We supply dispensing equipment to machine builders, who fit it to their own robots. They ask for a two-component metering head with a mount and actuator for a disposable anti-drip tip valve.

1. Volume is 200 heads a year. Complete cost is €2,400 at most.
2. It meters at least 10 ml/min in total at 1:1, with ratios settable up to 10:1. Beads run for up to five minutes without a break. The smallest shot is 0.01 ml.
3. Feed pressure is up to 20 bar, and pressure at the mixer up to 40 bar. The host must be able to read each component's outlet pressure.
4. Media are epoxy resins, some of them filled, and amine hardeners. Cleaning is with acetone. The components must not meet before the mixer.
5. It takes our twin-port bayonet mixer: two 3.4 mm nipples 5.6 mm apart, and lugs 4 mm wide and 16.4 mm across.
6. The tip valve has a 1.2 mm stem and a Luer needle (ISO 80369-7). The stem needs 150 N each way over 2 mm. Stem lengths vary, so the actuator's height must be settable over 50 mm. The valve's side branch is moulded to order and can follow your layout.
7. Operators change mixer and valve without tools. The pumps must lift 40 mm clear and return to the same height.
8. The robot offers eight M5 threads in two rows 40 mm apart, at steps of 12.5, 25 and 12.5 mm. The rows lie square to the needle. Acceleration is up to 20 m/s².
9. Mass is 3 kg at most. At working height the head stays within 200 mm wide, 370 mm high and 110 mm deep.
10. Supplies are 24 V DC at 40 W at most, through an M12 A-coded 8-pin plug for each pump (IEC 61076-2-101), G1/8 feed hoses, and air at 6 bar in 4 mm tube.
11. A failed drive must be replaceable without opening the resin space.

## Design

**Two streams that never pause**

1. *Pump principle.* At 1:1 each pump gives 5 ml/min, so a five-minute bead takes 25 ml of each component. A piston of 20 mm bore would need an 80 mm stroke, push 1.26 kN at 40 bar, and then stop to refill. Gear pumps run filled resin through metal meshes, which wear. I choose progressive cavity pumps: they deliver without a break, and each has its own motor, so the ratio is a matter of speed.

2. *Rotor and stator.* The rotor is 3.1 mm in section with 0.45 mm eccentricity. The stator's slot has 11.8 mm² and the rotor fills 7.5 mm². Over the 12 mm lead that leaves 0.051 ml a turn, or 12.3 ml/min from both pumps at 120 rpm. Two stages share the 40 bar. The EPDM stator is moulded by itself, and its 7 mm hexagon sits in a steel sleeve, so only rubber is thrown away when it wears.

3. *Motor.* The pressure asks for 4 MPa × 51 mm³ / 2π = 33 N mm. With friction I estimate 0.1 N m, still to be tested. A 22 mm brushed gearmotor at 84:1 gives 0.5 N m at 120 rpm. It costs less than a servo, and one motor turn with its encoder is only 0.0006 ml. Two motors draw 2 × 24 V × 0.7 A = 34 W.

**A rotor that orbits, a seal that must not**

4. *Flexible shaft.* The rotor's axis circles 0.45 mm off centre. Universal joints would work in resin and wear, so a 301 spring-steel shaft bends instead. Its waist is 2.1 mm and its socket mouths are 54 mm apart. Bending stress is about 3 × 193,000 × 0.45 × 2.1 / 54² = 188 MPa. A plain 3 mm wire would see 268 MPa and push the stator sideways with 26 N instead of about 7.

5. *Seals and bearings.* Two PTFE lip seals run on the drive shaft, which is 420 stainless hardened to 50 HRC. A 1.6 mm weep hole lets leakage out before it reaches the bearings. Two 625 bearings take the thrust. With 40 bar at the outlet and 20 bar in the chamber it is 2 MPa × (11.8 mm² of stator slot + 19.6 mm² of shaft) = 63 N.

**Bringing two outlets to one small mixer**

6. *The V.* Parallel pumps with 35 mm bodies would put each outlet 17.5 mm from the middle. A straight drilling from there to the mixer's port would lie about 50° over; the other way is cross holes and plugs. Leaning each pump 16° brings the outlets to 8.7 mm from the middle. One straight 2 mm drilling per side then reaches the mixer port. The price is width: 164 mm over the two drives, which the limit allows.

7. *Mixer seat.* Each stream keeps its own channel, pressure sensor and 3.4 mm port in a 316 stainless block. The sensors' diaphragms lie flush with the channel walls, so hardly any resin stagnates there. The bayonet ledges are in a separate end plate, where they are open pockets; in one piece they would be undercuts. At 40 bar the two nipples push with 73 N.

**Drives that come off dry**

8. Each drive plugs into the upper seal housing by a 19 mm spigot and a star coupling. Two cone-point set screws hold it and draw it down. The seals stay where they are when it comes off.

9. Motor and encoder wires run in a loop inside the upper shell to the M12 socket. The socket's carrier is keyed to the lower shell, so screwing the upper shell on does not twist the wires.

**One plate for robot, pumps and valve**

10. *Lifting the pumps.* A hinge would swing the mixer's tip sideways through the valve's branch, so the pumps slide. The rear plate's 50 mm stem runs in a channel of the slide plate, and an oblong T-block holds the two together. The slide comes down on to a 6 mm stop pin and rises 42.8 mm from it. Working on the pin gives the same height back each time. With the pin 8 mm lower, the mixer's tip would pass only 0.4 mm from the valve bracket's toe and leave the valve's branch hardly any wall; here it stays 7.8 mm away. The mixer's own tube holds 40 bar with 0.75 mm round a 3.5 mm bore, so in the same PP the branch needs 4.6 × 0.75 / 3.5 = 1 mm round the tip's cone. A 2 mm way between two such walls takes 4 mm. An M5 wing screw at 0.9 N m presses with about 900 N. At a friction of 0.15 on its tip and on the far guide it holds 270 N. The whole head at 3 kg would ask for 3 × (9.8 + 20) = 90 N. With 40 bar on its tip's 4.6 mm cone, the mixer lifts with up to 66 N; if the robot works upside down, the two add up to 156 N.

11. *Working the stem.* Air is already on the robot, so a compact cylinder of 20 mm bore does the work. At 6 bar it pushes 188 N and pulls 170 N over 2.35 mm. Cylinder and needle holder share one bracket, so the force closes inside it. The bracket is weakest in its crank, 16 × 7.9 mm, where 188 N at 26 mm gives about 30 MPa in bending.

12. *Height setting.* The cylinder hangs on a guide finger whose tongue runs in the bracket's slot, 7 mm down and 50 mm up. A knob on an M6 carriage bolt clamps it. I estimate 225 N of hold at 1 N m, to be tested.

**Making 200 a year, with the cost open**

- Plates, blocks and bracket: 6061 aluminium, milled and anodised. A casting would still need all its bores and slides machined, and 200 a year is a small number to carry its tooling.
- Pump bodies, seal housings and shells: 6061 bar, turned, with flats and holes milled where needed. Most pieces serve both pumps; only the housings are a mirrored pair.
- Mixer connection and stator sleeves: 316 stainless. End plate, knob, poppet coupling and tip holder: 303.
- Rotor and drive shaft: 420 stainless, hardened. Their sockets are finished afterwards for the press fits.
- Stator and coupling star: moulded rubber, the only pieces that need moulds.
- Sensor bracket: laser-cut S355, one bend, zinc plated.
- Bought: gearmotors, bearings, seals, sensors, M12 inserts, cylinder, fittings, mixer and screws.

**Assembly**

1. Press each flexible shaft into its drive shaft and rotor, with the waist in a split guide bush so that it cannot buckle. Add bearings, circlip and hub.
2. Join upper housing, spindle, seal pack and pump housing with four tie screws.
3. Wet the stator and wind it on to the rotor in its sleeve. Key it and close it with the housing end.
4. Build the drives aside, plug them in and lock the set screws.
5. Join both pumps by the mixer connection. Add sensors, end plate and mixer.
6. Fit pins, valve bracket, tip holder, actuator and knob to the rear plate.
7. Join slide plate and rear plate with the T-block. Add lock block, lead supports and spacers, then screw on the twin pump.

For service, the mixer and valve change by hand. A drive needs one hexagon key.

**Check against the brief**

1. Cost: not costed; quotes must be held against €2,400 before release. Bar and plate stock, brushed motors, shared pieces and few moulds serve it.
2. Flow: to be tested; displacement gives 12.3 ml/min, less the slip at 40 bar. Unbroken beads: met by continuous drives. Ratio: 120 and 12 rpm set 10:1; what slip leaves of it is to be tested. The 0.01 ml shot: to be tested.
3. Pressure: 20 bar of feed is met, with about 3 MPa in the pump housing's wall, against 240 MPa yield. The mixer, shaft seals and sensors are bought for 40 bar. Two stages holding 40 bar: to be tested; about 6 bar a stage is usual, so the stator may need more of them. Outlet pressures: met, one sensor each.
4. Separate streams: met, by a channel and port each. EPDM suits epoxy, amine and acetone; wear with filled resin is to be tested. Methacrylates would need FFKM rubber.
5. Mixer interface: met, with 3.4 mm ports 5.6 mm apart and 4.4 × 17.8 mm keyways.
6. Stem: 2.35 mm of travel and 57 mm of setting are met. The force isn't shown: 170 N at the weaker stroke leaves 20 N for the cylinder's friction, so its maker must confirm 150 N or the bore must grow. The needle hangs by its flange in a 6.5 mm seat. The hold of the knob and of the stem's wing screw is to be tested.
7. Tool-free change: met for the lift, 42.8 mm from a fixed stop that gives the height back. The fit of the valve's branch on the mixer's tip is to be tested.
8. Robot pattern: met; its screws are reached with the pumps raised and the mixer and actuator off. Acceleration: to be tested; the slide's clamp is estimated to hold 1.7 times the load of 156 N.
9. Mass 2.55 kg, under 3 kg: met. Size 179 × 340 × 97 mm at working height, and about 188 mm wide with the actuator set highest, inside 200 × 370 × 110 mm: met.
10. Supplies: met at rated load, 34 W. Both motors at their 1 A peak would draw 48 W, so the separate controller, which isn't in the model, must hold the two together to 1.5 A, which is 36 W. It must also feed the encoders 5 V and the sensors 10 V.
11. Drive change: met; two set screws free it above the seals.

These weak spots stay open:

- The mixer's tip ends about 13 mm beside the stem's axis, and the two axes meet only below the needle holder. The valve's branch must therefore be cranked; its shape is still to be drawn.
- The flexible shaft has little fatigue margin if it runs for long at the motor's rated 0.5 N m, where twist adds 275 MPa to the bending; at 0.1 N m it adds 55 MPa. Its life must be worked out at both, and the motor's current limited to suit.
- The slide's wing screw can reach 8 mm behind the mounting face, so the robot's flange must leave it room; the buyer has yet to confirm that.

design.py (build123d, millimetres) builds the pieces and their assembly, and ends with product, the parts list, where each made piece names the folder of its shop programs. Its other words: bodies: what moves as one, the first standing still; joins: how the copies of a body hold; joints: a tree, each at 0 in the pose drawn; after: joints that move first; holds_by: the pair that keeps a setting, or hand, or load; stops: copies that meet at the end of a range; loops: pins that close a linkage; couples: gears, screws, belts and cables; cables: drawn only; order: each copy with the way it comes from, and how far; show: about six seconds of the product at work; stands: false if it is held, hung or bolted down; mounted: what a wall, door or bench holds; comes_out: pulls right out; flexes: a piece that bends as the hinge; part_of: the larger machine; yearly: how many are made in a year; spec: the ratings, loads, sizes and flows of such a product; drives: what moves each axis; tools: tool points with their payload; unit: two parts of one bought reducer or screw; tolerances: datums, sizes and fits that matter, by piece. Part 1 of 3:

FILE: design.py
"""Two-component metering head: twin progressive cavity pumps on a slide, with the bracket and cylinder for an anti-drip tip valve."""

from math import atan, cos, degrees, hypot, radians, sin, sqrt, tan
from typing import NamedTuple

from build123d import *


PITCH = {2.5: 0.45, 3: 0.5, 4: 0.7, 5: 0.8, 6: 1}  # ISO metric coarse
CLEAR = {2.5: 2.9, 3: 3.4, 4: 4.5, 5: 5.5, 6: 6.6}
CAP_HEAD = {2.5: (4.5, 2), 3: (5.5, 2.5), 4: (7, 3), 5: (8.5, 4)}  # ISO 4762: head, key
POINT = 118  # drill point
BREAK, LEAD_IN = 0.3, 0.5
PLAY = 0.04  # comes off every spigot
CORD, GLAND = 1, 0.75  # O-ring cord, and the gap that it is squeezed into
REAM_STOCK, REAM_SHORT = 0.2, 0.6  # a pilot hole is this much narrower and deeper than the reamed seat
DOWEL_D, DOWEL_L = 4, 10  # ISO 2338 m6, pressed half way into the plate
DOWEL_IN, DOWEL_OVER = DOWEL_L / 2, DOWEL_L / 2 + 0.5
SQUEEZE = 0.1  # what a plastic part or sealing washer gives when it is fitted


class Tap(NamedTuple):
    """A tapped hole: thread, depth of thread, depth of the drill's full diameter, pitch if it is not coarse, and whether its floor is flat."""

    d: float
    depth: float
    drilled: float
    fine: float = 0
    flat: bool = False

    @property
    def pitch(self):
        return self.fine or PITCH[self.d]

    @property
    def core(self):
        return round((self.d - self.pitch) * 20) / 20


class Sunk(NamedTuple):
    """A counterbored hole: clearance, counterbore, and its depth."""

    d: float
    bore: float
    depth: float


def bevelled(corners):
    """The corners of a closed outline (diameter, z, chamfer) as (radius, z), with each chamfer worked out."""
    spots, out = [(c[0] / 2, c[1]) for c in corners], []
    for k, (r, z) in enumerate(spots):
        size = corners[k][2] if len(corners[k]) > 2 else 0
        for r1, z1 in (spots[k - 1], spots[(k + 1) % len(spots)]) if size else ((r, z),):
            share = size / hypot(r1 - r, z1 - z) if size else 0
            out.append((r + (r1 - r) * share, z + (z1 - z) * share))
    return out


def half_section(corners):
    return Face(Wire.make_polygon([(r, 0, z) for r, z in bevelled(corners)]))


def drill_tip(d):
    return d / 2 / tan(radians(POINT / 2))


def drilled(d, depth):
    return Solid.revolve(half_section([(0, 1), (d, 1), (d, -depth), (0, -depth - drill_tip(d))]), 360, Axis.Z)


def tapped(tap):
    core = [(tap.core, -tap.depth), (tap.core, -tap.drilled), (0, -tap.drilled - (0 if tap.flat else drill_tip(tap.core)))]
    return Solid.revolve(half_section([(0, 1), (tap.d, 1), (tap.d, -tap.depth), *core]), 360, Axis.Z)


def reamed(d, depth):
    """The blind H7 seat of a dowel pin, with its lead-in and the end of its pilot hole."""
    pilot, end = d - REAM_STOCK, -depth - REAM_SHORT
    corners = [(0, 1), (d + 2 * BREAK, 1), (d + 2 * BREAK, 0), (d, -BREAK), (d, -depth), (pilot, -depth), (pilot, end), (0, end - drill_tip(pilot))]
    return Solid.revolve(half_section(corners), 360, Axis.Z)


def facing(point, normal):
    """A place on a face, with z pointing out of it."""
    return Location(Plane(point, z_dir=normal))


def across(y):
    """The sketch plane (x, z) at depth y; it extrudes toward the front."""
    return Plane.XZ.offset(-y)


def turned(x, z, angle):
    """The point (x, z) of a frame that leans to the right by the angle."""
    return x * cos(radians(angle)) + z * sin(radians(angle)), z * cos(radians(angle)) - x * sin(radians(angle))


def at_corner(sketch, *spots):
    return [sketch.vertices().sort_by_distance((x, y, 0))[0] for x, y in spots]


FRONT, REAR, LEFT, RIGHT, UP, DOWN = (0, -1, 0), (0, 1, 0), (-1, 0, 0), (1, 0, 0), (0, 0, 1), (0, 0, -1)
LOW, HIGH = (Align.CENTER, Align.CENTER, Align.MIN), (Align.CENTER, Align.CENTER, Align.MAX)

# Frames. Heights count from the underside of the end plate, depths from the plane of the pump axes.
HEAD_Z = 101.1
SIDES = (-1, 1)  # pump A, pump B
V_ANGLE, APEX = 16, -15.5  # lean of each pump, and where their axes meet
SLIDE_ANGLE, SLIDE_X = 3.7, -1.7
VALVE_ANGLE, VALVE_X, VALVE_Z = SLIDE_ANGLE - 30, -5.7, -91.7  # the poppet's axis at the underside of the toe

# The stack of one pump, along its axis from the apex
END_L, HOUSING_L, SEAL_L, UPPER_L, RING_L, ADAPTER_L, SHELL_L, TOP_SHELL_L, CABLE_END_L = 13, 64, 13, 26.5, 4, 10, 54, 33.5, 13
S_END = 31.5
S_HOUSING = S_END + END_L
S_SEAL = S_HOUSING + HOUSING_L
S_UPPER = S_SEAL + SEAL_L
S_RING = S_UPPER + UPPER_L
S_ADAPTER = S_RING + RING_L
S_SHELL = S_ADAPTER + ADAPTER_L
S_TOP_SHELL = S_SHELL + SHELL_L
S_CABLE_END = S_TOP_SHELL + TOP_SHELL_L
BODY_D, DRIVE_D = 35, 29
FLAT_Y, RECESS_Y = 14.5, 9.5
MITRE_GAP = 0.1  # between the two pumps

# Rotor and stator: the nipped cavities carry 0.05 ml a turn, so two pumps at 120 rpm give 12 ml/min
ROTOR_D, ECCENTRIC, STATOR_LEAD, STAGES, NIP = 3.1, 0.45, 12, 2, 0.1
ROTOR_LEAD, STATOR_L = STATOR_LEAD / 2, STAGES * STATOR_LEAD
# The rubber is moulded by itself and held by its shape: the hexagon takes the torque, the housing's shoulder the thrust, and its collar seals the outlet.
STATOR_AF, STATOR_MOUTH, SLEEVE_D, SLEEVE_NOSE = 7, 5, 12, 9.4
STATOR_COLLAR_D, STATOR_COLLAR_T, STATOR_COLLAR_SQUEEZE = 10.5, 1, 0.25
SLEEVE_AF, SLEEVE_FLATS = 11, (2, 6)  # two flats, by which the sleeve is gripped and its dimple turned to the key screw
SLEEVE_IN_END, SLEEVE_BORE = 7, STATOR_AF - 0.1
S_STATOR = S_HOUSING - SLEEVE_IN_END
ROTOR_OVER, ROTOR_HEAD_D, ROTOR_HEAD_L, ROTOR_TIP_D, ROTOR_TIP_L = 1.5, 4.5, 10, 2, 1.2
HELIX_L = STATOR_L + 2 * ROTOR_OVER
S_ROTOR = S_STATOR - ROTOR_OVER
# The flexible shaft bends in its waist only: its thick ends stand proud of their sockets, and the blends begin outside them.
FLEX_D, FLEX_BLEND_R, FLEX_PROUD = 2.1, 10, 0.5
FLEX_SOCKET, FLEX_GRIP, FLEX_PILOT, FLEX_TIGHT = 3, 6, 2.7, 0.012  # each end is pressed down to the ledge of its socket
FLEX_SOCKET_BAND = [0, 0.004]  # ISO 286 H5, ground or honed after hardening
FLEX_TIP_D, FLEX_TIP_L, FLEX_MOUTH = 2.85, 0.4, 0.2  # lead-ins of the ends and of the rotor's socket
FLEX_END_D, FLEX_END_L, FLEX_DRILLED = FLEX_SOCKET + FLEX_TIGHT, FLEX_GRIP + FLEX_PROUD, FLEX_GRIP + REAM_SHORT
FLEX_WAIST_Z = FLEX_END_L + sqrt(FLEX_BLEND_R ** 2 - (FLEX_BLEND_R - (FLEX_END_D - FLEX_D) / 2) ** 2)
S_FLEX = S_ROTOR + HELIX_L + ROTOR_HEAD_L - FLEX_GRIP
KEY_Z, KEY_TIP = 4, 5.4  # set screw that keys the stator: height in the housing, radius of its tip
CONE_FLAT = 0.75  # tip of an ISO 4027 M3 set screw

# Seals and bearings
SHAFT_D, SHAFT_END_D, SHAFT_FLAT, COLLAR_D, COLLAR_L = 5, 4, 1.5, 7, 2
BEARING_D, BEARING_W, JOURNAL_D = 16, 5, 5.004  # 625, on a k5 seat
LIP_D, LIP_W, LIP_Z, SHAFT_HOLE = 10, 3.6, 2.3, 5.4
RETAINER_Z, RETAINER_L, RETAINER_WEB, RETAINER_ROOM = LIP_Z + 2 * LIP_W, 5.5, 3.2, 13
WEEP_D, WEEP_Z, WEEP_GROOVE_D = 1.6, RETAINER_WEB / 2, 14.4  # what passes the seals leaves at the back, under the bearings
TRACK_HRC = 50  # the drive shaft is hardened through, for the seals' lips and the socket's press fit
JOURNAL_SWELL = 0.007  # over the socket the bearing seat is ground this much under, and the flexible shaft presses it out to size
S_RETAINER = S_SEAL + RETAINER_Z
S_BEARING = S_RETAINER + RETAINER_L
CLIP_D, CLIP_T, CLIP_GROOVE = 4.8, 0.6, 0.7  # DIN 471 5 x 0.6
S_CLIP = S_BEARING + 2 * BEARING_W
S_SHAFT, SHAFT_HOLLOW_D, SHAFT_HOLLOW_L = 105, 3.2, 22  # the hollow lets the flexible shaft swing
FLEX_L = S_SHAFT + SHAFT_HOLLOW_L + FLEX_GRIP - S_FLEX

# Star coupling
HUB_D, HUB_L, JAW_L, JAW_R, STAR_ARM, STAR_T, COUPLING_ROOM = 13.5, 6, 5, 1, 3, 5.5, 14.2
S_HUB = S_CLIP + 1.5
S_STAR = S_HUB + HUB_L
HUB_TAP, JAW_LEAD = Tap(3, 6, 6.8), 0.6

# Pump housing and housing end
CHAMBER_D, CHAMBER_Z, THROAT_D, SEAT_D, SEAT_L, SEAT_LIP = 10, 19.3, 5.5, 13, 2, 10.4
RECESS_FROM, RECESS_TO, RAMP_ANGLE = 10.3, 48.8, 41
INLET_Z, INLET = 56.3, Tap(9.73, 8, 12.5, 0.907)  # G1/8 to ISO 228
BLEED_Z, BLEED_SEAT, BLEED_SEAT_D, BLEED_TAP, WASHER_T = 58.5, 16.8, 9.5, Tap(4, 8.5, 12.5), 0.7
FIX_X, FIX_Z = (11.5, 34.5), 64.5
FIX_HOLES = [turned(x, FIX_Z - APEX, -V_ANGLE) for x in FIX_X]
# The tie screws clamp metal only and take 0.8 N m: 1300 N each, against 350 N in all at 20 bar.
TIE_R, TIE_TAP, TIE_SUNK = 13.5, Tap(3, 8, 10), Sunk(CLEAR[3], 6, 6)
TIE_HOLES = [turned(0, TIE_R, 45 + 90 * k) for k in range(4)]
END_HOLES, END_TAP, END_SUNK = [(11, 0), (-4.5, 9.5), (-4.5, -9.5)], Tap(3, 6, 7.5), Sunk(CLEAR[3], 6, 6)
KEY_TAP = Tap(3, 9.5, 11)
TIP_ROOM_D, TIP_ROOM_L, OUTLET_D, OUTLET_RING_D = 6, 2, 3, 8
OUTLET_SPIGOT_D, OUTLET_SPIGOT_L, OUTLET_CONE = 9, 1, 60  # a cone, so that the mixer connection drops off both pumps at once
OUTLET_ROOT_D = OUTLET_SPIGOT_D + 2 * OUTLET_SPIGOT_L * tan(radians(OUTLET_CONE / 2))
RAMP_TO = SEAL_L - 0.3  # the flats run out just under the top of the lower seal housing

# Mixer connection, end plate and mixer
PLATE_T, PLATE_X, BOSS_D, BOSS_L = 4.5, 6.4, 15.5, 4.5
JOIN_X, JOIN_Y, JOIN_SUNK = 17.5, 7.5, Sunk(CLEAR[3], 6, 3.5)
JOIN_Z = APEX + (S_END - JOIN_X * sin(radians(V_ANGLE))) / cos(radians(V_ANGLE))  # where those screws enter the housing ends
JOIN_SPOT_D, JOIN_SPOT, JOIN_TAP = 4, 0.7, Tap(3, 8, 9.5)
PLATE_HOLES, PLATE_TAP = [(x, y) for x in (-13, 13) for y in (-4.5, 4.5)], Tap(3, 6.3, 7.2)
SENSOR_X, SENSOR_Z, SENSOR_Y, SENSOR_POCKET, SENSOR_TAP = 7.75, 9.3, -12, 10, Tap(5, 7.8, 10.4, flat=True)
SENSOR_STAND, SENSOR_WINDOW, SENSOR_SEAL_T = 0.7, 3, 0.5  # the sensor seals at its nose, and its diaphragm lies flush with the channel's wall
CHANNEL_D, CHANNEL_ANGLE, CHANNEL_L = 2, 36, 12  # each runs from its port past its sensor to its pump
NOZZLE_STEP, NOZZLE_D, NOZZLE_END = 3.2, 10.5, 0.5  # twin-port bayonet seat
# Each component has its own port and nipple. 40 bar on both nipples is 73 N, or 9 MPa under the cap's lugs.
OUTLET_PORT_X, OUTLET_PORT_D, OUTLET_PORT_L, OUTLET_PORT_REAMED, OUTLET_PORT_LEAD = 2.8, 3.4, 2.5, 2, 0.2
NIPPLE_TIGHT, NIPPLE_TAPER, NIPPLE_BORE = 0.06, 0.15, 2.2  # tight over the last 0.4, which the lugs' ramps draw in
MIXER_HEAD_Z, MIXER_NECK_D, MIXER_FORK_Z, BLADE_T = -2.5, 8, -11, 0.5
SOCKET_D, LUG_W, LUG_R, LUG_Z, LUG_PLAY, KEYWAY_R = 12.7, 4, 6.2, 0.5, 0.4, 6.7
LUG_RAMP_L, LUG_RAMP_H, LUG_TIGHT = 1.5, 0.4, 0.04
NOZZLE_ROOT_D = SOCKET_D - PLAY
BAYONET_IN, BAYONET_TURN = -45, 90
CAP_D, CAP_RIBS, CAP_CONE_Z, CAP_NOSE_D, CAP_END = 14.7, 30, -12.3, 8, -15
TUBE_D, TUBE_BORE, TUBE_CONE_Z, TUBE_STEP, TIP_Z, TIP_D, ELEMENTS = 5, 3.5, -61.5, 0.2, -72.5, 2, 12

# Drive
SPIGOT_D, SPIGOT_L, LOCK_Z, LOCK_TIP, LOCK_TAP = 19, 7.5, 21, 8.6, Tap(3, 9, 10.5)
LOCK_DRAW = 0.3  # the seats lie this much above the set screws, whose cones draw the drive down
PILOT_D, PILOT_L, RING_SUNK, RING_TAP = 22, 1.5, Sunk(CLEAR[3], 6, 1), Tap(3, 5.8, 6.8)
ADAPTER_RIM = 5
MOTOR_D, MOTOR_BOSS, MOTOR_SHAFT_L, MOTOR_WEB, GEARHEAD_L, CAN_L, RATIO = 22, 12, 13, 3, 30, 32, 84
MOTOR_HOLES = [turned(0, 8.5, 90 * k) for k in range(4)]
MOTOR_Z = ADAPTER_RIM + MOTOR_WEB
S_MOTOR = S_ADAPTER + MOTOR_Z
ENCODER_Z, ENCODER_PLUG_Y, ENCODER_PLUG_TOP, PLUG_PITCH = GEARHEAD_L + CAN_L + 1, -6, 7, 1.5
SHELL_THREAD, FINE, THREAD_L, RELIEF_L, SHELL_BORE = 26, 1, 6, 1.6, 22.5
SHELL_CORE, SHELL_RELIEF = SHELL_THREAD - 1.1 * FINE, SHELL_THREAD - 1.5 * FINE
ROOF_R = 2.5
ROOF_T, GLAND_L, GLAND_TAP = 10.2, 6, Tap(16, 7.5, 10.2, FINE)
GLAND_THREAD = GLAND_TAP.d
PLUG_THREAD, INSERT_D, INSERT_Z, INSERT_FOOT, CUP_Z = 12, 12, 4, -10.5, -12.5  # M12 A-coded, IEC 61076-2-101
# The socket stands on a carrier that is keyed to the lower shell. Upper shell and cable end are screwed down round it, so it never turns.
SHELL_NOSE_L, NOTCH_W, NOTCH_L, TAB_L, CARRIER_PLAY = 2, 4, 1.7, 1.5, 0.1
CARRIER_ROOF, CARRIER_HOLE, CARRIER_NECK_D = 2, 10.5, 14.7
SHELL_TOP = SHELL_L + THREAD_L + SHELL_NOSE_L
S_CARRIER = S_SHELL + SHELL_TOP
CARRIER_D, CARRIER_SHOULDER = SHELL_CORE - CARRIER_PLAY, S_CABLE_END - ROOF_T - PLAY - S_CARRIER
CARRIER_L, CARRIER_LEDGE = S_CABLE_END - GLAND_L - 2 * CARRIER_PLAY - S_CARRIER, S_CABLE_END + INSERT_FOOT - S_CARRIER
CONTACTS = [(0, 0), *(turned(0, 2.75, 180 + 360 / 7 * k) for k in range(7))]
WIRE_D, WIRE_PITCH, LOOP_R, LOOP = 0.8, 0.9, 8.5, [(0, 5), (70, 4), (140, 2), (210, 1)]  # angle and height over the motor plug

SPACER_T, SPACER_W, SPACER_L = 10, 30, 36
S_SPACER = S_HOUSING + RECESS_TO - SPACER_L
SPACER_HOLES, SPACER_SUNK, SPACER_TAP = (13, 30), Sunk(CLEAR[4], 8, 4.5), Tap(4, 11.6, 12.8)
SPACER_DOWELS = [(-10, 31), (10, 31)]
SLIDE_Y, SLIDE_Z = RECESS_Y + SPACER_T, 41.5
SLIDE_W, SLIDE_L, SLIDE_T, SLIDE_CORNER = 84, 120, 25, 5
STEM_W, STEM_TOP, REAR_T, REAR_CORNER, HEEL_R, KNEE_R, STEM_PLAY = 50, 192, 10, 5, 6, 3.5, 0.1
SLIDE_WEB = SLIDE_T - REAR_T
REAR_Y = SLIDE_Y + SLIDE_WEB
RELIEF_W, RELIEF_FROM, RELIEF_TO, RELIEF_R = 54, 17, 103, 12
BLOCK_HOLES, BLOCK_SUNK, SPARE_HOLES, SPARE_TAP = (50.2, 70.2), Sunk(CLEAR[4], 8, 4.5), (8.5, 33.7), Tap(6, 8, 10)
SLOT_W, STEP_W, STEP_DEPTH, SLOT_FROM, SLOT_TO = 12, 16, 4, 62.5, 152.5
BLOCK_PITCH, BLOCK_Z = BLOCK_HOLES[1] - BLOCK_HOLES[0], SLIDE_Z + sum(BLOCK_HOLES) / 2
SLIDE_UP, SLIDE_DOWN = SLOT_TO - SLIDE_Z - BLOCK_HOLES[1], 2  # to the slot's end; to the stop pin, with the mixer still clear of the toe
STOP_X, STOP_Z, STOP_D, STOP_L, STOP_IN, STOP_PLAY = 15, 140, 6, 10, 6, 0.5  # ISO 2338 pin in the rear plate, and its groove in the slide plate
STOP_GROOVE = (STOP_Z - SLIDE_Z - SLIDE_UP - 1, STOP_Z - SLIDE_Z + SLIDE_DOWN - STOP_PLAY / 2)
STOP_GROOVE_DEPTH = STOP_L - STOP_IN + STOP_PLAY
LOCK_FROM, LOCK_TO, LOCK_H, LOCK_DEPTH, LOCK_SLOPE, LOCK_EDGE, LOCK_GAP, LOCK_BLEND, LOCK_BEVEL = 4, 48, 16, 30, 9.5, 2, 0.3, 3, 0.8
LOCK_HOLES, EDGE_Y, LOCK_SUNK, EDGE_TAP = (10, 33), 7.5, Sunk(CLEAR[4], 8, 3), Tap(4, 9.2, 10.5)
WING_Y = SLIDE_WEB + REAR_T / 2
STRIP_T, STRIP_R, STRIP_X, STRIP_IN, STRIP_H, STRIP_FRONT, STRIP_BACK, STRIP_CORNER = 2, 2, -47.3, -7, 17.5, -42, 14, 3
STRIP_HOLES, STRIP_EYES, STRIP_EYE_D, STRIP_EYE_Z, STRIP_MOUTH = (-26.5, -13), (-32, -13, 6), 5, 9.5, 3
SADDLE_Z, SADDLE_Y, SADDLE_H, SADDLE_W, SADDLE_L, SADDLE_GROOVE, SADDLE_FLOOR = 100.5, 15, 9.5, 16, 20, 9, 4.5
TIE_SLOT_W, TIE_SLOT_H, TIE_SLOT_Y, SADDLE_TAP = 4, 2, 6, Tap(4, 7, 9)

# Valve bracket, guide finger and cylinder
BRACKET_X, BRACKET_T, BRACKET_TOP, WIDE, NARROW = -34.5, 12, 137, 32, 16
BRACKET_FACE = BRACKET_X + BRACKET_T
CRANK_ANGLE, CRANK_OUT, CRANK_IN, TOE_T, TOE_X, TOE_R, TOE_CORNER, EDGE_R, NECK_R = 23, 51, 43, 7, 7.3, 4.5, 3, 3, 10
FOOT_FROM, FOOT_TO = 53, 113
FOOT_SCREWS, FOOT_SUNK, FOOT_TAP = (59, 83, 107), Sunk(CLEAR[4], 8, 4.5), Tap(4, 12, 14)
FOOT_X, FOOT_DOWELS = BRACKET_X + BRACKET_T / 2, (71, 95)
ROBOT_HOLES, ROBOT_SUNK = [(x, z) for z in (63, 103) for x in (-14.7, -2.2, 22.8, 35.3)], Sunk(CLEAR[5], 10, 5.5)
TRACK_W, TRACK_FROM, TRACK_TO, TONGUE_H, TONGUE_FROM, TONGUE_TO = 10, 58, 126, 2, 65, 76
SETTING = (TRACK_FROM - TONGUE_FROM, TRACK_TO - TONGUE_TO)
FINGER_T, FINGER_KNEE, FINGER_STEP, FINGER_SOLE, FINGER_HEEL, FINGER_TIP, FINGER_CORNER = 6.3, 55.3, 37, 20.5, -8.5, 3.8, 1.5
FINGER_CROOK, LEDGE_Z, FORK_W, GUIDE_PLAY = -9.6, 25, 3, 0.1
FINGER_FACE = BRACKET_FACE + FINGER_T
CYLINDER_W, CYLINDER_Z, CYLINDER_L, BORE, STROKE, ROD_D, ROD_END = 32, 56, 21, 20, 2.35, 6, 50.7
CYLINDER_TOP = CYLINDER_Z + CYLINDER_L
FINGER_TOP = CYLINDER_TOP + FINGER_T
CYLINDER_HOLES, CYLINDER_SUNK = [(x, y) for x in (-11, 11) for y in (-11, 11)], Sunk(CLEAR[4], 7.5, 4)
PISTON_Z, PISTON_T, STUD_L, PORT_L, GASKET_T = 7, 6, 7, 3.5, 0.5
FITTING_X, FITTING_D, FITTING_L, FITTING_HOLE, ELBOW_Z = 7.3, 8, 13.5, 8.5, 4
BOLT_Z, BOLT_SUNK, BOLT_SQUARE, BOLT_L = 68.4, Sunk(6.5, 17, 4), 6.5, 25  # DIN 603 M6
KNOB_D, KNOB_T, KNOB_EDGE, KNOB_HUB_D, KNOB_HUB_L, LOBES, FLUTE_R, FLUTE_DEPTH, KNOB_WASHER_T = 28, 9, 1.5, 17.5, 2.5, 7, 7.5, 2.8, 1.6
KNOB_LAND_D, KNOB_LAND_L = 12, 0.2
GRIP_W, GRIP_DEPTH, GRIP_H, GRIP_Z, GRIP_NECK_D, GRIP_CORNER = 10.5, 16, 10.2, 25.3, 8, 0.8
GRIP_L = ROD_END - GRIP_Z
ROD_TAP, POPPET_D, POPPET_HOLE, POPPET_MOUTH = Tap(4, 8.2, 10), 1.2, (1.3, 9), 2.5
GRIP_TAP = Tap(5, (GRIP_DEPTH - POPPET_D) / 2, (GRIP_DEPTH + POPPET_D) / 2, flat=True)  # its flat floor backs the poppet's stem, on the rod's axis
GRIP_RELIEF_D, GRIP_RELIEF_L = 5.3, 3.2  # DIN 76-C: the thread runs out into it, so the wing screw turns freely down on to the stem
HOLDER_D, HOLDER_RIM, HOLDER_L, HOLDER_NOSE = 9.5, 5.5, 9, 6
HOLDER_HEAD_D, HOLDER_TIGHT = 11.5, 0.03
NEEDLE_HUB_D, NEEDLE_HOLE = 6.5, 4.5  # a Luer needle (ISO 80369-7) drops in from above and hangs by its 7.8 flange; the valve's cone plugs into its hub

# Sections of the turned pieces: (diameter, z, chamfer)
SLEEVE_SECTION = [
    (SLEEVE_BORE, STATOR_COLLAR_T), (SLEEVE_D - PLAY, STATOR_COLLAR_T, 0.15), (SLEEVE_D - PLAY, STATOR_L - GLAND, 0.15), (SLEEVE_NOSE, STATOR_L - GLAND),
    (SLEEVE_NOSE, STATOR_L), (SLEEVE_BORE, STATOR_L)]
END_SECTION = [
    (OUTLET_D, -OUTLET_SPIGOT_L), (OUTLET_SPIGOT_D - PLAY, -OUTLET_SPIGOT_L), (OUTLET_ROOT_D - PLAY, 0), (BODY_D, 0, BREAK), (BODY_D, END_L, BREAK),
    (SLEEVE_D, END_L, LEAD_IN), (SLEEVE_D, END_L - SLEEVE_IN_END), (TIP_ROOM_D, END_L - SLEEVE_IN_END), (TIP_ROOM_D, END_L - SLEEVE_IN_END - TIP_ROOM_L),
    (OUTLET_D, END_L - SLEEVE_IN_END - TIP_ROOM_L - drill_tip(TIP_ROOM_D - OUTLET_D))]
HOUSING_SECTION = [
    (SLEEVE_D, 0, LEAD_IN), (BODY_D, 0, BREAK), (BODY_D, HOUSING_L, BREAK), (SEAT_D, HOUSING_L, BREAK), (SEAT_D, HOUSING_L - SEAT_L), (CHAMBER_D, HOUSING_L - SEAT_L),
    (CHAMBER_D, CHAMBER_Z), (THROAT_D, CHAMBER_Z - drill_tip(CHAMBER_D - THROAT_D)), (THROAT_D, STATOR_L - SLEEVE_IN_END), (SLEEVE_D, STATOR_L - SLEEVE_IN_END)]
SEAL_SECTION = [
    (SHAFT_HOLE, 0.1 - SEAT_L), (SEAT_LIP, 0.1 - SEAT_L), (SEAT_LIP, GLAND - SEAT_L), (SEAT_D - PLAY, GLAND - SEAT_L, 0.15), (SEAT_D - PLAY, 0), (BODY_D, 0, BREAK),
    (BODY_D, SEAL_L, BREAK), (BEARING_D, SEAL_L, BREAK), (BEARING_D, RETAINER_Z), (LIP_D, RETAINER_Z, BREAK), (LIP_D, LIP_Z), (SHAFT_HOLE, LIP_Z)]
RETAINER_SECTION = [
    (SHAFT_HOLE, 0), (BEARING_D - PLAY, 0, BREAK), (BEARING_D - PLAY, WEEP_Z - WEEP_D / 2), (WEEP_GROOVE_D, WEEP_Z - WEEP_D / 2), (WEEP_GROOVE_D, WEEP_Z + WEEP_D / 2),
    (BEARING_D - PLAY, WEEP_Z + WEEP_D / 2), (BEARING_D - PLAY, RETAINER_L, BREAK), (RETAINER_ROOM, RETAINER_L), (RETAINER_ROOM, RETAINER_WEB), (SHAFT_HOLE, RETAINER_WEB)]
UPPER_SECTION = [
    (BEARING_D, 0, LEAD_IN), (BODY_D, 0, BREAK), (BODY_D, UPPER_L, BREAK), (SPIGOT_D, UPPER_L, BREAK), (SPIGOT_D, UPPER_L - SPIGOT_L - 0.5),
    (COUPLING_ROOM, UPPER_L - SPIGOT_L - 0.5), (COUPLING_ROOM, S_CLIP - S_UPPER), (BEARING_D, S_CLIP - S_UPPER)]
SHAFT_L, SHAFT_COLLAR_Z, SHAFT_CLIP_Z, SHAFT_HUB_Z = S_STAR - 0.5 - S_SHAFT, S_BEARING - S_SHAFT, S_CLIP - S_SHAFT, S_HUB - S_SHAFT
SHAFT_SECTION = [
    (SHAFT_HOLLOW_D, 0), (SHAFT_D - 0.6, 0), (SHAFT_D, 0.8), (SHAFT_D, SHAFT_COLLAR_Z - COLLAR_L), (COLLAR_D, SHAFT_COLLAR_Z - COLLAR_L, 0.2), (COLLAR_D, SHAFT_COLLAR_Z, 0.2),
    (JOURNAL_D, SHAFT_COLLAR_Z), (JOURNAL_D, SHAFT_CLIP_Z), (CLIP_D, SHAFT_CLIP_Z), (CLIP_D, SHAFT_CLIP_Z + CLIP_GROOVE),
    (JOURNAL_D, SHAFT_CLIP_Z + CLIP_GROOVE), (JOURNAL_D, SHAFT_HUB_Z, 0.2),
    (SHAFT_END_D - 0.02, SHAFT_HUB_Z), (SHAFT_END_D - 0.02, SHAFT_L, BREAK), (0, SHAFT_L), (0, SHAFT_HOLLOW_L + FLEX_DRILLED + drill_tip(FLEX_PILOT)),
    (FLEX_PILOT, SHAFT_HOLLOW_L + FLEX_DRILLED), (FLEX_PILOT, SHAFT_HOLLOW_L + FLEX_GRIP), (FLEX_SOCKET, SHAFT_HOLLOW_L + FLEX_GRIP), (FLEX_SOCKET, SHAFT_HOLLOW_L),
    (SHAFT_HOLLOW_D, SHAFT_HOLLOW_L - drill_tip(SHAFT_HOLLOW_D - FLEX_SOCKET))]
ROTOR_L = HELIX_L + ROTOR_HEAD_L
ROTOR_HEAD_SECTION = [
    (0, HELIX_L), (ROTOR_HEAD_D, HELIX_L), (ROTOR_HEAD_D, ROTOR_L, BREAK), (FLEX_SOCKET, ROTOR_L, FLEX_MOUTH), (FLEX_SOCKET, ROTOR_L - FLEX_GRIP),
    (FLEX_PILOT, ROTOR_L - FLEX_GRIP), (FLEX_PILOT, ROTOR_L - FLEX_DRILLED), (0, ROTOR_L - FLEX_DRILLED - drill_tip(FLEX_PILOT))]
HUB_SECTION = [(SHAFT_END_D, 0, BREAK), (HUB_D, 0, BREAK), (HUB_D, HUB_L + JAW_L, BREAK), (SHAFT_END_D, HUB_L + JAW_L)]
RING_SECTION = [
    (COUPLING_ROOM, -SPIGOT_L, BREAK), (SPIGOT_D - PLAY, -SPIGOT_L, LEAD_IN), (SPIGOT_D - PLAY, 0), (BODY_D, 0, BREAK), (BODY_D, RING_L, BREAK),
    (PILOT_D - PLAY, RING_L), (PILOT_D - PLAY, RING_L + PILOT_L, BREAK), (COUPLING_ROOM, RING_L + PILOT_L, BREAK)]


def male_end(z):
    """The threaded spigot that a shell screws on to, from its shoulder at z."""
    return [(SHELL_RELIEF, z), (SHELL_RELIEF, z + RELIEF_L), (SHELL_THREAD, z + RELIEF_L), (SHELL_THREAD, z + THREAD_L, 0.7)]


FEMALE_END = [(SHELL_CORE, THREAD_L + 0.5), (SHELL_THREAD, THREAD_L + 0.5), (SHELL_THREAD, 0)]
ADAPTER_SECTION = [
    (PILOT_D, 0, BREAK), (BODY_D, 0, BREAK), (BODY_D, ADAPTER_RIM), (DRIVE_D, ADAPTER_L), *male_end(ADAPTER_L), (MOTOR_D + 0.2, ADAPTER_L + THREAD_L, BREAK),
    (MOTOR_D + 0.2, MOTOR_Z), (MOTOR_BOSS, MOTOR_Z, BREAK), (MOTOR_BOSS, ADAPTER_RIM), (PILOT_D, ADAPTER_RIM)]
SHELL_SECTION = [
    (DRIVE_D, 0, 0.2), (DRIVE_D, SHELL_L, 0.2), *male_end(SHELL_L)[:-1], (SHELL_THREAD, SHELL_L + THREAD_L - 0.75), (SHELL_RELIEF, SHELL_L + THREAD_L),
    (SHELL_RELIEF, SHELL_TOP), (SHELL_BORE, SHELL_TOP, BREAK), (SHELL_BORE, THREAD_L + 3, BREAK), (SHELL_CORE, THREAD_L + 3), *FEMALE_END]
TOP_SHELL_SECTION = [
    (DRIVE_D, 0, 0.2), (DRIVE_D, TOP_SHELL_L), (GLAND_THREAD, TOP_SHELL_L), (GLAND_THREAD, TOP_SHELL_L - GLAND_TAP.depth),
    (GLAND_TAP.core, TOP_SHELL_L - GLAND_TAP.depth), (GLAND_TAP.core, TOP_SHELL_L - ROOF_T, BREAK), (SHELL_CORE, TOP_SHELL_L - ROOF_T), *FEMALE_END]
CARRIER_SECTION = [
    (SHELL_BORE, -TAB_L), (CARRIER_D, -TAB_L, BREAK), (CARRIER_D, CARRIER_SHOULDER, LEAD_IN), (CARRIER_NECK_D, CARRIER_SHOULDER), (CARRIER_NECK_D, CARRIER_L, BREAK),
    (INSERT_D, CARRIER_L, BREAK), (INSERT_D, CARRIER_LEDGE), (CARRIER_HOLE, CARRIER_LEDGE), (CARRIER_HOLE, CARRIER_SHOULDER - CARRIER_ROOF, BREAK),
    (SHELL_BORE, CARRIER_SHOULDER - CARRIER_ROOF)]
GLAND_RELIEF, PLUG_CORE, PLUG_THREAD_L = GLAND_THREAD - 1.5 * FINE, PLUG_THREAD - 1.1 * FINE, CABLE_END_L - INSERT_Z
CABLE_END_STEPS = [(20, 0), (20, 2.5, BREAK), (18, 2.5), (18, 5, BREAK), (16.4, 5), (16.4, 9, BREAK), (15, 9), (15, CABLE_END_L, BREAK)]
# As on every M12 socket with female contacts (IEC 61076-2-101), the thread is inside: the ring of the cable's pin plug screws into it.
CABLE_END_SECTION = [
    (INSERT_D, -GLAND_L, BREAK), (GLAND_THREAD, -GLAND_L, 0.7), (GLAND_THREAD, -RELIEF_L), (GLAND_RELIEF, -RELIEF_L), (GLAND_RELIEF, 0), *CABLE_END_STEPS,
    (PLUG_THREAD, CABLE_END_L), (INSERT_D, INSERT_Z)]
KNOB_THREAD = 6
KNOB_SECTION = [
    (KNOB_THREAD, 0), (KNOB_LAND_D, 0), (KNOB_LAND_D + 2 * KNOB_LAND_L, KNOB_LAND_L), (KNOB_HUB_D, KNOB_LAND_L, BREAK), (KNOB_HUB_D, KNOB_HUB_L),
    (KNOB_D, KNOB_HUB_L, KNOB_EDGE), (KNOB_D, KNOB_HUB_L + KNOB_T, KNOB_EDGE), (KNOB_THREAD, KNOB_HUB_L + KNOB_T)]
HOLDER_SECTION = [
    (NEEDLE_HOLE, -HOLDER_L), (HOLDER_NOSE, -HOLDER_L), (HOLDER_D - PLAY, -HOLDER_RIM), (HOLDER_D - PLAY, 0), (HOLDER_D + HOLDER_TIGHT, LEAD_IN),
    (HOLDER_D + HOLDER_TIGHT, TOE_T - (HOLDER_HEAD_D - HOLDER_D - HOLDER_TIGHT) / 2), (HOLDER_HEAD_D - 0.4, TOE_T - 0.2), (HOLDER_HEAD_D - 0.4, TOE_T),
    (NEEDLE_HUB_D, TOE_T, BREAK), (NEEDLE_HUB_D, -HOLDER_RIM), (NEEDLE_HOLE, -HOLDER_RIM - drill_tip(NEEDLE_HUB_D - NEEDLE_HOLE))]


def on_leg(side, s=0):
    """The place at s on a pump's axis, from the apex."""
    return Pos(0, 0, APEX) * Rot(0, side * V_ANGLE, 0) * Pos(0, 0, s)


def outward(side):
    """Turns a piece so that its +x is the outer flank of that pump."""
    return Rot(0, 0, 90 - 90 * side)


def on_slide(x, z):
    """A point of the head, in the slide's frame."""
    return turned(x - SLIDE_X, z, -SLIDE_ANGLE)


def on_foot(x, z):
    """A point of the valve's frame, in the slide's frame."""
    u, v = turned(x, z, VALVE_ANGLE)
    return on_slide(VALVE_X + u, VALVE_Z + v)


def foot_meets_stem(z, edge):
    (x0, z0), (x1, z1) = on_foot(0, z), on_foot(1, z)
    return edge, z0 + (edge - x0) * (z1 - z0) / (x1 - x0)


def mitre(s):
    """The plane between the two pumps, seen from a piece that starts at s on the right one."""
    return Plane(on_leg(1, s).inverse() * Plane.YZ.offset(MITRE_GAP / 2).location)


def cone_seat():
    """The 90 degree seat of a cone-point set screw whose tip lies at the origin."""
    return Solid.revolve(half_section([(0, -CONE_FLAT / 2), (4, 2 - CONE_FLAT / 2), (0, 2 - CONE_FLAT / 2)]), 360, Axis.Z)


def twisted(face, z, length, angle):
    return Solid.extrude_linear_with_rotation(Pos(0, 0, z) * face, (0, 0, z), (0, 0, length), angle)


def channel(side):
    """The upper end of a pump's channel in the mixer connection, with z pointing out of it."""
    return Pos(side * OUTLET_PORT_X, 0, NOZZLE_END + OUTLET_PORT_L) * Rot(0, side * CHANNEL_ANGLE, 0) * Pos(0, 0, CHANNEL_L)


def under_spacers(spots):
    """Points (x, z) of both pump spacers, in the slide plate's frame."""
    places = [on_slide(u, APEX + v) for side in SIDES for u, v in (turned(x, S_SPACER + z, side * V_ANGLE) for x, z in spots)]
    return [(x, z - SLIDE_Z) for x, z in places]


SPACER_SCREWS, SPACER_PINS = under_spacers([(0, z) for z in SPACER_HOLES]), under_spacers(SPACER_DOWELS)
CHANNEL_DRILLED = CHANNEL_L + CHANNEL_D / 2 * tan(radians(CHANNEL_ANGLE)) + 0.1
SPACER_THREADS = [(side * FIX_HOLES[0][0], FIX_HOLES[0][1] - S_SPACER) for side in SIDES]
JOIN_ENTRIES = [on_leg(1, S_END).inverse() * facing((JOIN_X, y, JOIN_Z + JOIN_SPOT), DOWN) for y in (-JOIN_Y, JOIN_Y)]


def pump_housing(side):
    ramp = (FLAT_Y - RECESS_Y) * tan(radians(RAMP_ANGLE))
    with BuildPart() as housing:
        revolve(half_section(HOUSING_SECTION), Axis.Z)
        with BuildSketch(Plane.YZ):  # flats, and the recesses that sit on a mounting plate
            Polygon((FLAT_Y, 0), (BODY_D, 0), (BODY_D, HOUSING_L), (FLAT_Y, HOUSING_L), (FLAT_Y, RECESS_TO), (RECESS_Y, RECESS_TO),
                    (RECESS_Y, RECESS_FROM), (FLAT_Y, RECESS_FROM - ramp), align=None)
            mirror(about=Plane.YZ)
        extrude(amount=BODY_D, both=True, mode=Mode.SUBTRACT)
        split(bisect_by=mitre(S_HOUSING))
        with Locations(*[facing((x, -RECESS_Y, s - S_HOUSING), FRONT) for x, s in FIX_HOLES]):
            Hole(CLEAR[5] / 2, BODY_D)
        with Locations(facing((0, -FLAT_Y, INLET_Z), FRONT)):
            add(tapped(INLET), mode=Mode.SUBTRACT)
        with Locations(facing((BLEED_SEAT, 0, BLEED_Z), RIGHT)):
            Cylinder(BLEED_SEAT_D / 2, 2, align=LOW, mode=Mode.SUBTRACT)
            add(tapped(BLEED_TAP), mode=Mode.SUBTRACT)
        with Locations(*[(x, y, HOUSING_L) for x, y in TIE_HOLES]):
            add(tapped(TIE_TAP), mode=Mode.SUBTRACT)
        with Locations(*[facing((x, y, 0), DOWN) for x, y in END_HOLES]):
            add(tapped(END_TAP), mode=Mode.SUBTRACT)
        with Locations(facing((0, FLAT_Y, KEY_Z), REAR)):
            add(tapped(KEY_TAP), mode=Mode.SUBTRACT)
        if side < 0:
            mirror(about=Plane.YZ, mode=Mode.REPLACE)
    return housing.part


def make_pump_housing_left():
    return pump_housing(-1)


def make_pump_housing_right():
    return pump_housing(1)


def make_housing_end():
    with BuildPart() as end:
        revolve(half_section(END_SECTION), Axis.Z)
        Box(2 * BODY_D, 2 * FLAT_Y, 4 * END_L, mode=Mode.INTERSECT)
        split(bisect_by=mitre(S_END))
        with Locations(*[facing((x, y, 0), DOWN) for x, y in END_HOLES]):
            CounterBoreHole(END_SUNK.d / 2, END_SUNK.bore / 2, END_SUNK.depth, END_L)
        with Locations(*JOIN_ENTRIES):  # square to the end plate, on spot faces
            Cylinder(JOIN_SPOT_D / 2, 2, align=LOW, mode=Mode.SUBTRACT)
            add(tapped(JOIN_TAP), mode=Mode.SUBTRACT)
    return end.part


def make_mixer_connection():
    with BuildPart() as block:
        with Locations(on_leg(1)):
            Cylinder(BODY_D / 2, S_END, align=LOW)
        with Locations((BODY_D / 2, 0, PLATE_T)):
            Box(BODY_D, 2 * FLAT_Y, S_END, align=LOW, mode=Mode.INTERSECT)
        mirror(about=Plane.YZ)
        with Locations((0, 0, PLATE_T)):
            Cylinder(NOZZLE_ROOT_D / 2, PLATE_T - NOZZLE_STEP, align=HIGH)
            Cylinder(NOZZLE_D / 2, PLATE_T - NOZZLE_END, align=HIGH)
        chamfer(block.edges().group_by(Axis.Z)[0], LEAD_IN)
        for side in SIDES:
            with Locations(on_leg(side, S_END)):  # seat of the housing end and its O-ring
                Cone(OUTLET_SPIGOT_D / 2, OUTLET_ROOT_D / 2, OUTLET_SPIGOT_L, align=HIGH, mode=Mode.SUBTRACT)
                Cylinder(OUTLET_RING_D / 2, OUTLET_SPIGOT_L + GLAND, align=HIGH, mode=Mode.SUBTRACT)
            with Locations(channel(side)):
                add(drilled(CHANNEL_D, CHANNEL_DRILLED), mode=Mode.SUBTRACT)
            with Locations(facing((side * OUTLET_PORT_X, 0, NOZZLE_END), DOWN)):
                CounterSinkHole(OUTLET_PORT_D / 2, OUTLET_PORT_D / 2 + OUTLET_PORT_LEAD, OUTLET_PORT_REAMED, 90)
                Hole((OUTLET_PORT_D - REAM_STOCK) / 2, OUTLET_PORT_L)
            with BuildSketch(across(SENSOR_Y)):
                with Locations((side * SENSOR_X, SENSOR_Z / 2)):
                    SlotCenterToCenter(SENSOR_Z, SENSOR_POCKET, rotation=90)
            extrude(amount=FLAT_Y, mode=Mode.SUBTRACT)
            with Locations(facing((side * SENSOR_X, SENSOR_Y, SENSOR_Z), FRONT)):
                add(tapped(SENSOR_TAP), mode=Mode.SUBTRACT)
                Cylinder(SENSOR_WINDOW / 2, -SENSOR_Y, align=HIGH, mode=Mode.SUBTRACT)
            with Locations(*[facing((side * JOIN_X, y, PLATE_T), DOWN) for y in (-JOIN_Y, JOIN_Y)]):
                CounterBoreHole(JOIN_SUNK.d / 2, JOIN_SUNK.bore / 2, JOIN_SUNK.depth, END_L)
        with Locations(*[facing((x, y, PLATE_T), DOWN) for x, y in PLATE_HOLES]):
            add(tapped(PLATE_TAP), mode=Mode.SUBTRACT)
    return block.part


def make_end_plate():
    with BuildPart() as plate:
        with BuildSketch():
            SlotCenterToCenter(2 * PLATE_X, BODY_D)
            Rectangle(2 * BODY_D, 2 * FLAT_Y, mode=Mode.INTERSECT)
        extrude(amount=PLATE_T)
        Cylinder(BOSS_D / 2, BOSS_L, align=HIGH)
        Hole(SOCKET_D / 2, BODY_D)
        with BuildSketch():  # the mixer's lugs come up through these keyways
            SlotCenterToCenter(2 * KEYWAY_R, LUG_W + LUG_PLAY, rotation=BAYONET_IN)
        extrude(amount=BODY_D, both=True, mode=Mode.SUBTRACT)
        for start in (BAYONET_IN, BAYONET_IN + 180):  # and turn on to these ledges
            with BuildSketch(Plane.XY.offset(LUG_Z)):
                SlotArc(Edge.make_circle(LUG_R + LUG_PLAY / 2, start_angle=start, end_angle=start + BAYONET_TURN), LUG_W + LUG_PLAY)
            extrude(amount=PLATE_T, mode=Mode.SUBTRACT)
        with Locations(*PLATE_HOLES):
            Hole(CLEAR[3] / 2, BODY_D)
    return plate.part

def make_stator_sleeve():
    with BuildPart() as sleeve:
        revolve(half_section(SLEEVE_SECTION), Axis.Z)
        with BuildSketch():
            RegularPolygon(STATOR_AF / 2, 6, major_radius=False)
        extrude(amount=STATOR_L, mode=Mode.SUBTRACT)
        with Locations(*[(0, side * (SLEEVE_AF + SLEEVE_D) / 2, SLEEVE_FLATS[0]) for side in SIDES]):
            Box(SLEEVE_D, SLEEVE_D, SLEEVE_FLATS[1] - SLEEVE_FLATS[0], align=LOW, mode=Mode.SUBTRACT)
        with Locations(facing((0, KEY_TIP, SLEEVE_IN_END + KEY_Z), REAR)):
            add(cone_seat(), mode=Mode.SUBTRACT)
    return sleeve.part


def stator_bore():
    """The two-start bore: a slot that turns once in each lead, and runs half a lead past each end."""
    with BuildSketch() as slot:
        SlotCenterToCenter(4 * ECCENTRIC, ROTOR_D - 2 * NIP)
    return twisted(slot.face(), -STATOR_LEAD / 2, (STAGES + 1) * STATOR_LEAD, 360 * (STAGES + 1))


def stator_funnel():
    """It leads the rotor's tip into the slot."""
    return Pos(0, 0, STATOR_L) * Solid.revolve(half_section([(0, 0), (STATOR_MOUTH, 0), (2 * ECCENTRIC, ECCENTRIC - STATOR_MOUTH / 2), (0, ECCENTRIC - STATOR_MOUTH / 2)]), 360, Axis.Z)


def stator_blank():
    """The stator without its bore: hexagon, collar and funnel."""
    with BuildPart() as blank:
        with BuildSketch():
            RegularPolygon(STATOR_AF / 2, 6, major_radius=False)
        extrude(amount=STATOR_L)
        with Locations((0, 0, STATOR_COLLAR_T)):
            Cylinder(STATOR_COLLAR_D / 2, STATOR_COLLAR_T + STATOR_COLLAR_SQUEEZE, align=HIGH)
        add(stator_funnel(), mode=Mode.SUBTRACT)
    return blank.part


def make_stator():
    blank, bore = stator_blank(), stator_bore()
    with BuildPart() as stator:  # 75 Shore A
        add(blank)
        add(bore, mode=Mode.SUBTRACT)
    return stator.part


def make_rotor():
    with BuildSketch() as section:
        with Locations((ECCENTRIC, 0)):
            Circle(ROTOR_D / 2)
    with BuildPart() as rotor:
        add(twisted(section.face(), 0, HELIX_L, 360 * HELIX_L / ROTOR_LEAD))
        lead_in = [(ROTOR_TIP_D - 1, -0.5), (ROTOR_HEAD_D, -0.5), (ROTOR_HEAD_D, ROTOR_TIP_L), (ROTOR_TIP_D + 2 * ROTOR_TIP_L, ROTOR_TIP_L)]
        revolve(half_section(lead_in), Axis.Z, mode=Mode.SUBTRACT)
        revolve(half_section(ROTOR_HEAD_SECTION), Axis.Z)
    return rotor.part


def make_flexible_shaft():
    shoulder, waist = (FLEX_END_D / 2, FLEX_END_L), (FLEX_D / 2, FLEX_WAIST_Z)
    with BuildPart() as wire:  # it bends aside to let the rotor orbit
        with BuildSketch(Plane.XZ):
            with BuildLine():
                Polyline((0, FLEX_L / 2), (0, 0), (FLEX_TIP_D / 2, 0), (FLEX_END_D / 2, FLEX_TIP_L), shoulder)
                TangentArc(waist, shoulder, tangent=(0, -1))
                Line(waist, (FLEX_D / 2, FLEX_L / 2))
                mirror(about=across(FLEX_L / 2))
            make_face()
        revolve(axis=Axis.Z)
    return wire.part


def make_drive_shaft():
    with BuildPart() as shaft:
        revolve(half_section(SHAFT_SECTION), Axis.Z)
        with Locations((SHAFT_FLAT + SHAFT_D / 2, 0, SHAFT_HUB_Z + 0.5)):
            Box(SHAFT_D, SHAFT_D, HUB_L, align=LOW, mode=Mode.SUBTRACT)
    return shaft.part


def make_lower_seal_housing():
    with BuildPart() as housing:
        revolve(half_section(SEAL_SECTION), Axis.Z)
        with BuildSketch(Plane.YZ):
            Polygon((FLAT_Y, 0), (BODY_D / 2, 0), (BODY_D / 2, RAMP_TO), align=None)
            mirror(about=Plane.YZ)
        extrude(amount=BODY_D, both=True, mode=Mode.SUBTRACT)
        with Locations(*TIE_HOLES):
            Hole(TIE_SUNK.d / 2, BODY_D)
        with Locations(facing((0, BODY_D / 2, RETAINER_Z + WEEP_Z), REAR)):
            Cylinder(WEEP_D / 2, BODY_D / 2, align=HIGH, mode=Mode.SUBTRACT)
    return housing.part


def make_seal_retainer():
    with BuildPart() as retainer:
        revolve(half_section(RETAINER_SECTION), Axis.Z)
        with Locations(facing((0, 0, WEEP_Z), REAR)):
            Cylinder(WEEP_D / 2, 2 * BEARING_D, mode=Mode.SUBTRACT)
    return retainer.part


def make_upper_seal_housing():
    with BuildPart() as housing:
        revolve(half_section(UPPER_SECTION), Axis.Z)
        with Locations(*[(x, y, UPPER_L) for x, y in TIE_HOLES]):
            CounterBoreHole(TIE_SUNK.d / 2, TIE_SUNK.bore / 2, TIE_SUNK.depth, UPPER_L)
        with Locations(*[facing((side * BODY_D / 2, 0, LOCK_Z), (side, 0, 0)) for side in SIDES]):
            add(tapped(LOCK_TAP), mode=Mode.SUBTRACT)
    return housing.part


def jaws(count):
    """The two jaws of one hub, or the four of both."""
    with BuildSketch() as sketch:
        with PolarLocations(0, count):
            with Locations(((STAR_ARM + HUB_D) / 2, (STAR_ARM + HUB_D) / 2)):
                RectangleRounded(HUB_D, HUB_D, JAW_R)
    return sketch.sketch


def make_coupling_hub():
    pair = jaws(2)
    with BuildPart() as hub:
        extrude(pair, amount=HUB_L + JAW_L)
        chamfer(hub.edges().group_by(Axis.Z)[-1], JAW_LEAD)
        Cylinder(HUB_D, HUB_L, align=LOW)
        revolve(half_section(HUB_SECTION), Axis.Z, mode=Mode.INTERSECT)
        with Locations(facing((HUB_D / 2, 0, HUB_L / 2), RIGHT)):
            Cylinder(HUB_TAP.d / 2, HUB_TAP.depth, align=HIGH, mode=Mode.SUBTRACT)
    return hub.part


def make_coupling_star():
    with BuildPart() as star:  # 90 Shore A
        with BuildSketch():
            Circle(HUB_D / 2)
            add(jaws(4), mode=Mode.SUBTRACT)
        extrude(amount=STAR_T)
    return star.part


def make_spacer_ring():
    with BuildPart() as ring:
        revolve(half_section(RING_SECTION), Axis.Z)
        with Locations(*[facing((x, y, 0), DOWN) for x, y in TIE_HOLES]):  # the heads stand proud and key the drive in the tie screws' counterbores
            Hole(RING_SUNK.d / 2, RING_L)
            Cylinder(RING_SUNK.bore / 2, RING_SUNK.depth, align=HIGH, mode=Mode.SUBTRACT)
        with PolarLocations(0, len(TIE_HOLES)):  # a seat for each way that the drive can go on
            with Locations(facing((LOCK_TIP - LOCK_DRAW, 0, LOCK_Z - UPPER_L + LOCK_DRAW), RIGHT)):
                add(cone_seat(), mode=Mode.SUBTRACT)
    return ring.part


def make_drive_adapter():
    with BuildPart() as adapter:
        revolve(half_section(ADAPTER_SECTION), Axis.Z)
        with Locations(*[facing((x, y, 0), DOWN) for x, y in TIE_HOLES]):
            add(tapped(RING_TAP), mode=Mode.SUBTRACT)
        with Locations(*[(x, y, MOTOR_Z) for x, y in MOTOR_HOLES]):
            Hole(CLEAR[2.5] / 2, MOTOR_WEB)
    return adapter.part


def cross(width):
    """The plan of the four notches in the lower shell, or of the carrier's four tabs."""
    with BuildSketch() as sketch:
        Rectangle(2 * DRIVE_D, width)
        Rectangle(width, 2 * DRIVE_D)
    return sketch.sketch


def make_lower_shell():
    notches = Pos(0, 0, SHELL_TOP) * cross(NOTCH_W)
    with BuildPart() as shell:
        revolve(half_section(SHELL_SECTION), Axis.Z)
        extrude(notches, amount=-NOTCH_L, mode=Mode.SUBTRACT)
    return shell.part


def make_socket_carrier():
    tabs = cross(NOTCH_W - CARRIER_PLAY)
    with BuildPart() as carrier:
        revolve(half_section(CARRIER_SECTION), Axis.Z)
        with BuildSketch():
            Circle(CARRIER_D)
            add(tabs, mode=Mode.SUBTRACT)
        extrude(amount=-TAB_L, mode=Mode.SUBTRACT)
    return carrier.part


def make_upper_shell():
    with BuildPart() as shell:
        revolve(half_section(TOP_SHELL_SECTION), Axis.Z)
        fillet(shell.edges().group_by(Axis.Z)[-1].sort_by(SortBy.RADIUS)[-1], ROOF_R)
    return shell.part


def make_cable_end():
    with BuildPart() as end:
        revolve(half_section(CABLE_END_SECTION), Axis.Z)
    return end.part


def make_pump_spacer():
    with BuildPart() as spacer:  # its top edge bears on the recess's shoulder and keeps the pump from turning
        with BuildSketch(across(SPACER_T)):
            RectangleRounded(SPACER_W, SPACER_L, 2, align=(Align.CENTER, Align.MIN))
        extrude(amount=SPACER_T)
        with Locations(*[facing((0, 0, z), FRONT) for z in SPACER_HOLES]):
            CounterBoreHole(SPACER_SUNK.d / 2, SPACER_SUNK.bore / 2, SPACER_SUNK.depth, SPACER_T)
        with Locations(*[facing((x, 0, z), FRONT) for x, z in SPACER_THREADS]):
            Hole(5 / 2, SPACER_T)
        with Locations(*[facing((x, SPACER_T, z), REAR) for x, z in SPACER_DOWELS]):
            add(reamed(DOWEL_D, DOWEL_OVER), mode=Mode.SUBTRACT)
    return spacer.part


def make_slide_plate():
    with BuildPart() as plate:
        with BuildSketch(across(SLIDE_T)) as outline:
            Rectangle(SLIDE_W, SLIDE_L, align=(Align.CENTER, Align.MIN))
            chamfer(outline.vertices(), SLIDE_CORNER)
        extrude(amount=SLIDE_T)
        with BuildSketch(across(SLIDE_T)):  # the channel guides at its ends only
            Rectangle(STEM_W + STEM_PLAY, SLIDE_L, align=(Align.CENTER, Align.MIN))
            with Locations((0, (RELIEF_FROM + RELIEF_TO) / 2)):
                RectangleRounded(RELIEF_W, RELIEF_TO - RELIEF_FROM, RELIEF_R)
        extrude(amount=REAR_T, mode=Mode.SUBTRACT)
        with BuildSketch(across(SLIDE_WEB)):  # the groove's upper end lands on the stop pin
            with Locations((STOP_X, sum(STOP_GROOVE) / 2)):
                SlotCenterToCenter(STOP_GROOVE[1] - STOP_GROOVE[0], STOP_D + STOP_PLAY, rotation=90)
        extrude(amount=STOP_GROOVE_DEPTH, mode=Mode.SUBTRACT)
        with Locations(*[facing((0, 0, z), FRONT) for z in BLOCK_HOLES]):
            CounterBoreHole(BLOCK_SUNK.d / 2, BLOCK_SUNK.bore / 2, BLOCK_SUNK.depth, SLIDE_WEB)
        with Locations(*[facing((0, 0, z), FRONT) for z in SPARE_HOLES]):
            add(tapped(SPARE_TAP), mode=Mode.SUBTRACT)
        with Locations(*[facing((x, 0, z), FRONT) for x, z in SPACER_SCREWS]):
            add(tapped(SPACER_TAP), mode=Mode.SUBTRACT)
        with Locations(*[facing((x, 0, z), FRONT) for x, z in SPACER_PINS]):
            add(reamed(DOWEL_D, DOWEL_IN), mode=Mode.SUBTRACT)
        with Locations(*[facing((x, EDGE_Y, 0), DOWN) for x in LOCK_HOLES + STRIP_HOLES]):
            add(tapped(EDGE_TAP), mode=Mode.SUBTRACT)
        with Locations(facing((-SLIDE_W / 2, SADDLE_Y, SADDLE_Z), LEFT)):
            add(tapped(SADDLE_TAP), mode=Mode.SUBTRACT)
    return plate.part


def make_slide_block():
    with BuildPart() as block:
        with BuildSketch(across(REAR_T)):
            SlotCenterToCenter(BLOCK_PITCH, STEP_W - 4 * STEM_PLAY, rotation=90)
        extrude(amount=STEP_DEPTH - STEM_PLAY)  # the neck is longer than the plate's web, so the slide stays free
        with BuildSketch(across(REAR_T)):
            SlotCenterToCenter(BLOCK_PITCH, SLOT_W - 2 * STEM_PLAY, rotation=90)
        extrude(amount=REAR_T)
        with Locations(*[facing((0, 0, side * BLOCK_PITCH / 2), FRONT) for side in SIDES]):
            Hole(4 / 2, REAR_T)
    return block.part


def make_lock_block():
    jaw = STEM_W / 2 + LOCK_GAP
    with BuildPart() as block:
        with BuildSketch() as outline:
            Polygon((LOCK_FROM, 0), (LOCK_TO - LOCK_SLOPE, 0), (LOCK_TO, LOCK_SLOPE), (LOCK_TO, LOCK_DEPTH), (jaw, LOCK_DEPTH), (jaw, SLIDE_WEB - 2), (LOCK_FROM, SLIDE_WEB - 2), align=None)
            chamfer(at_corner(outline, (LOCK_TO, LOCK_DEPTH), (jaw, LOCK_DEPTH)), LOCK_EDGE)
            fillet(at_corner(outline, (jaw, SLIDE_WEB - 2)), 3.2)
            fillet(at_corner(outline, (LOCK_TO - LOCK_SLOPE, 0)), LOCK_BLEND)
        extrude(amount=-LOCK_H)
        chamfer(block.edges().group_by(Axis.Z)[0], LOCK_BEVEL)
        with Locations(*[facing((x, EDGE_Y, -LOCK_H), DOWN) for x in LOCK_HOLES]):
            CounterBoreHole(LOCK_SUNK.d / 2, LOCK_SUNK.bore / 2, LOCK_SUNK.depth, LOCK_H)
        with Locations(facing((LOCK_TO, WING_Y, -LOCK_H / 2), RIGHT)):
            Hole(5 / 2, LOCK_TO - jaw + 1)
    return block.part
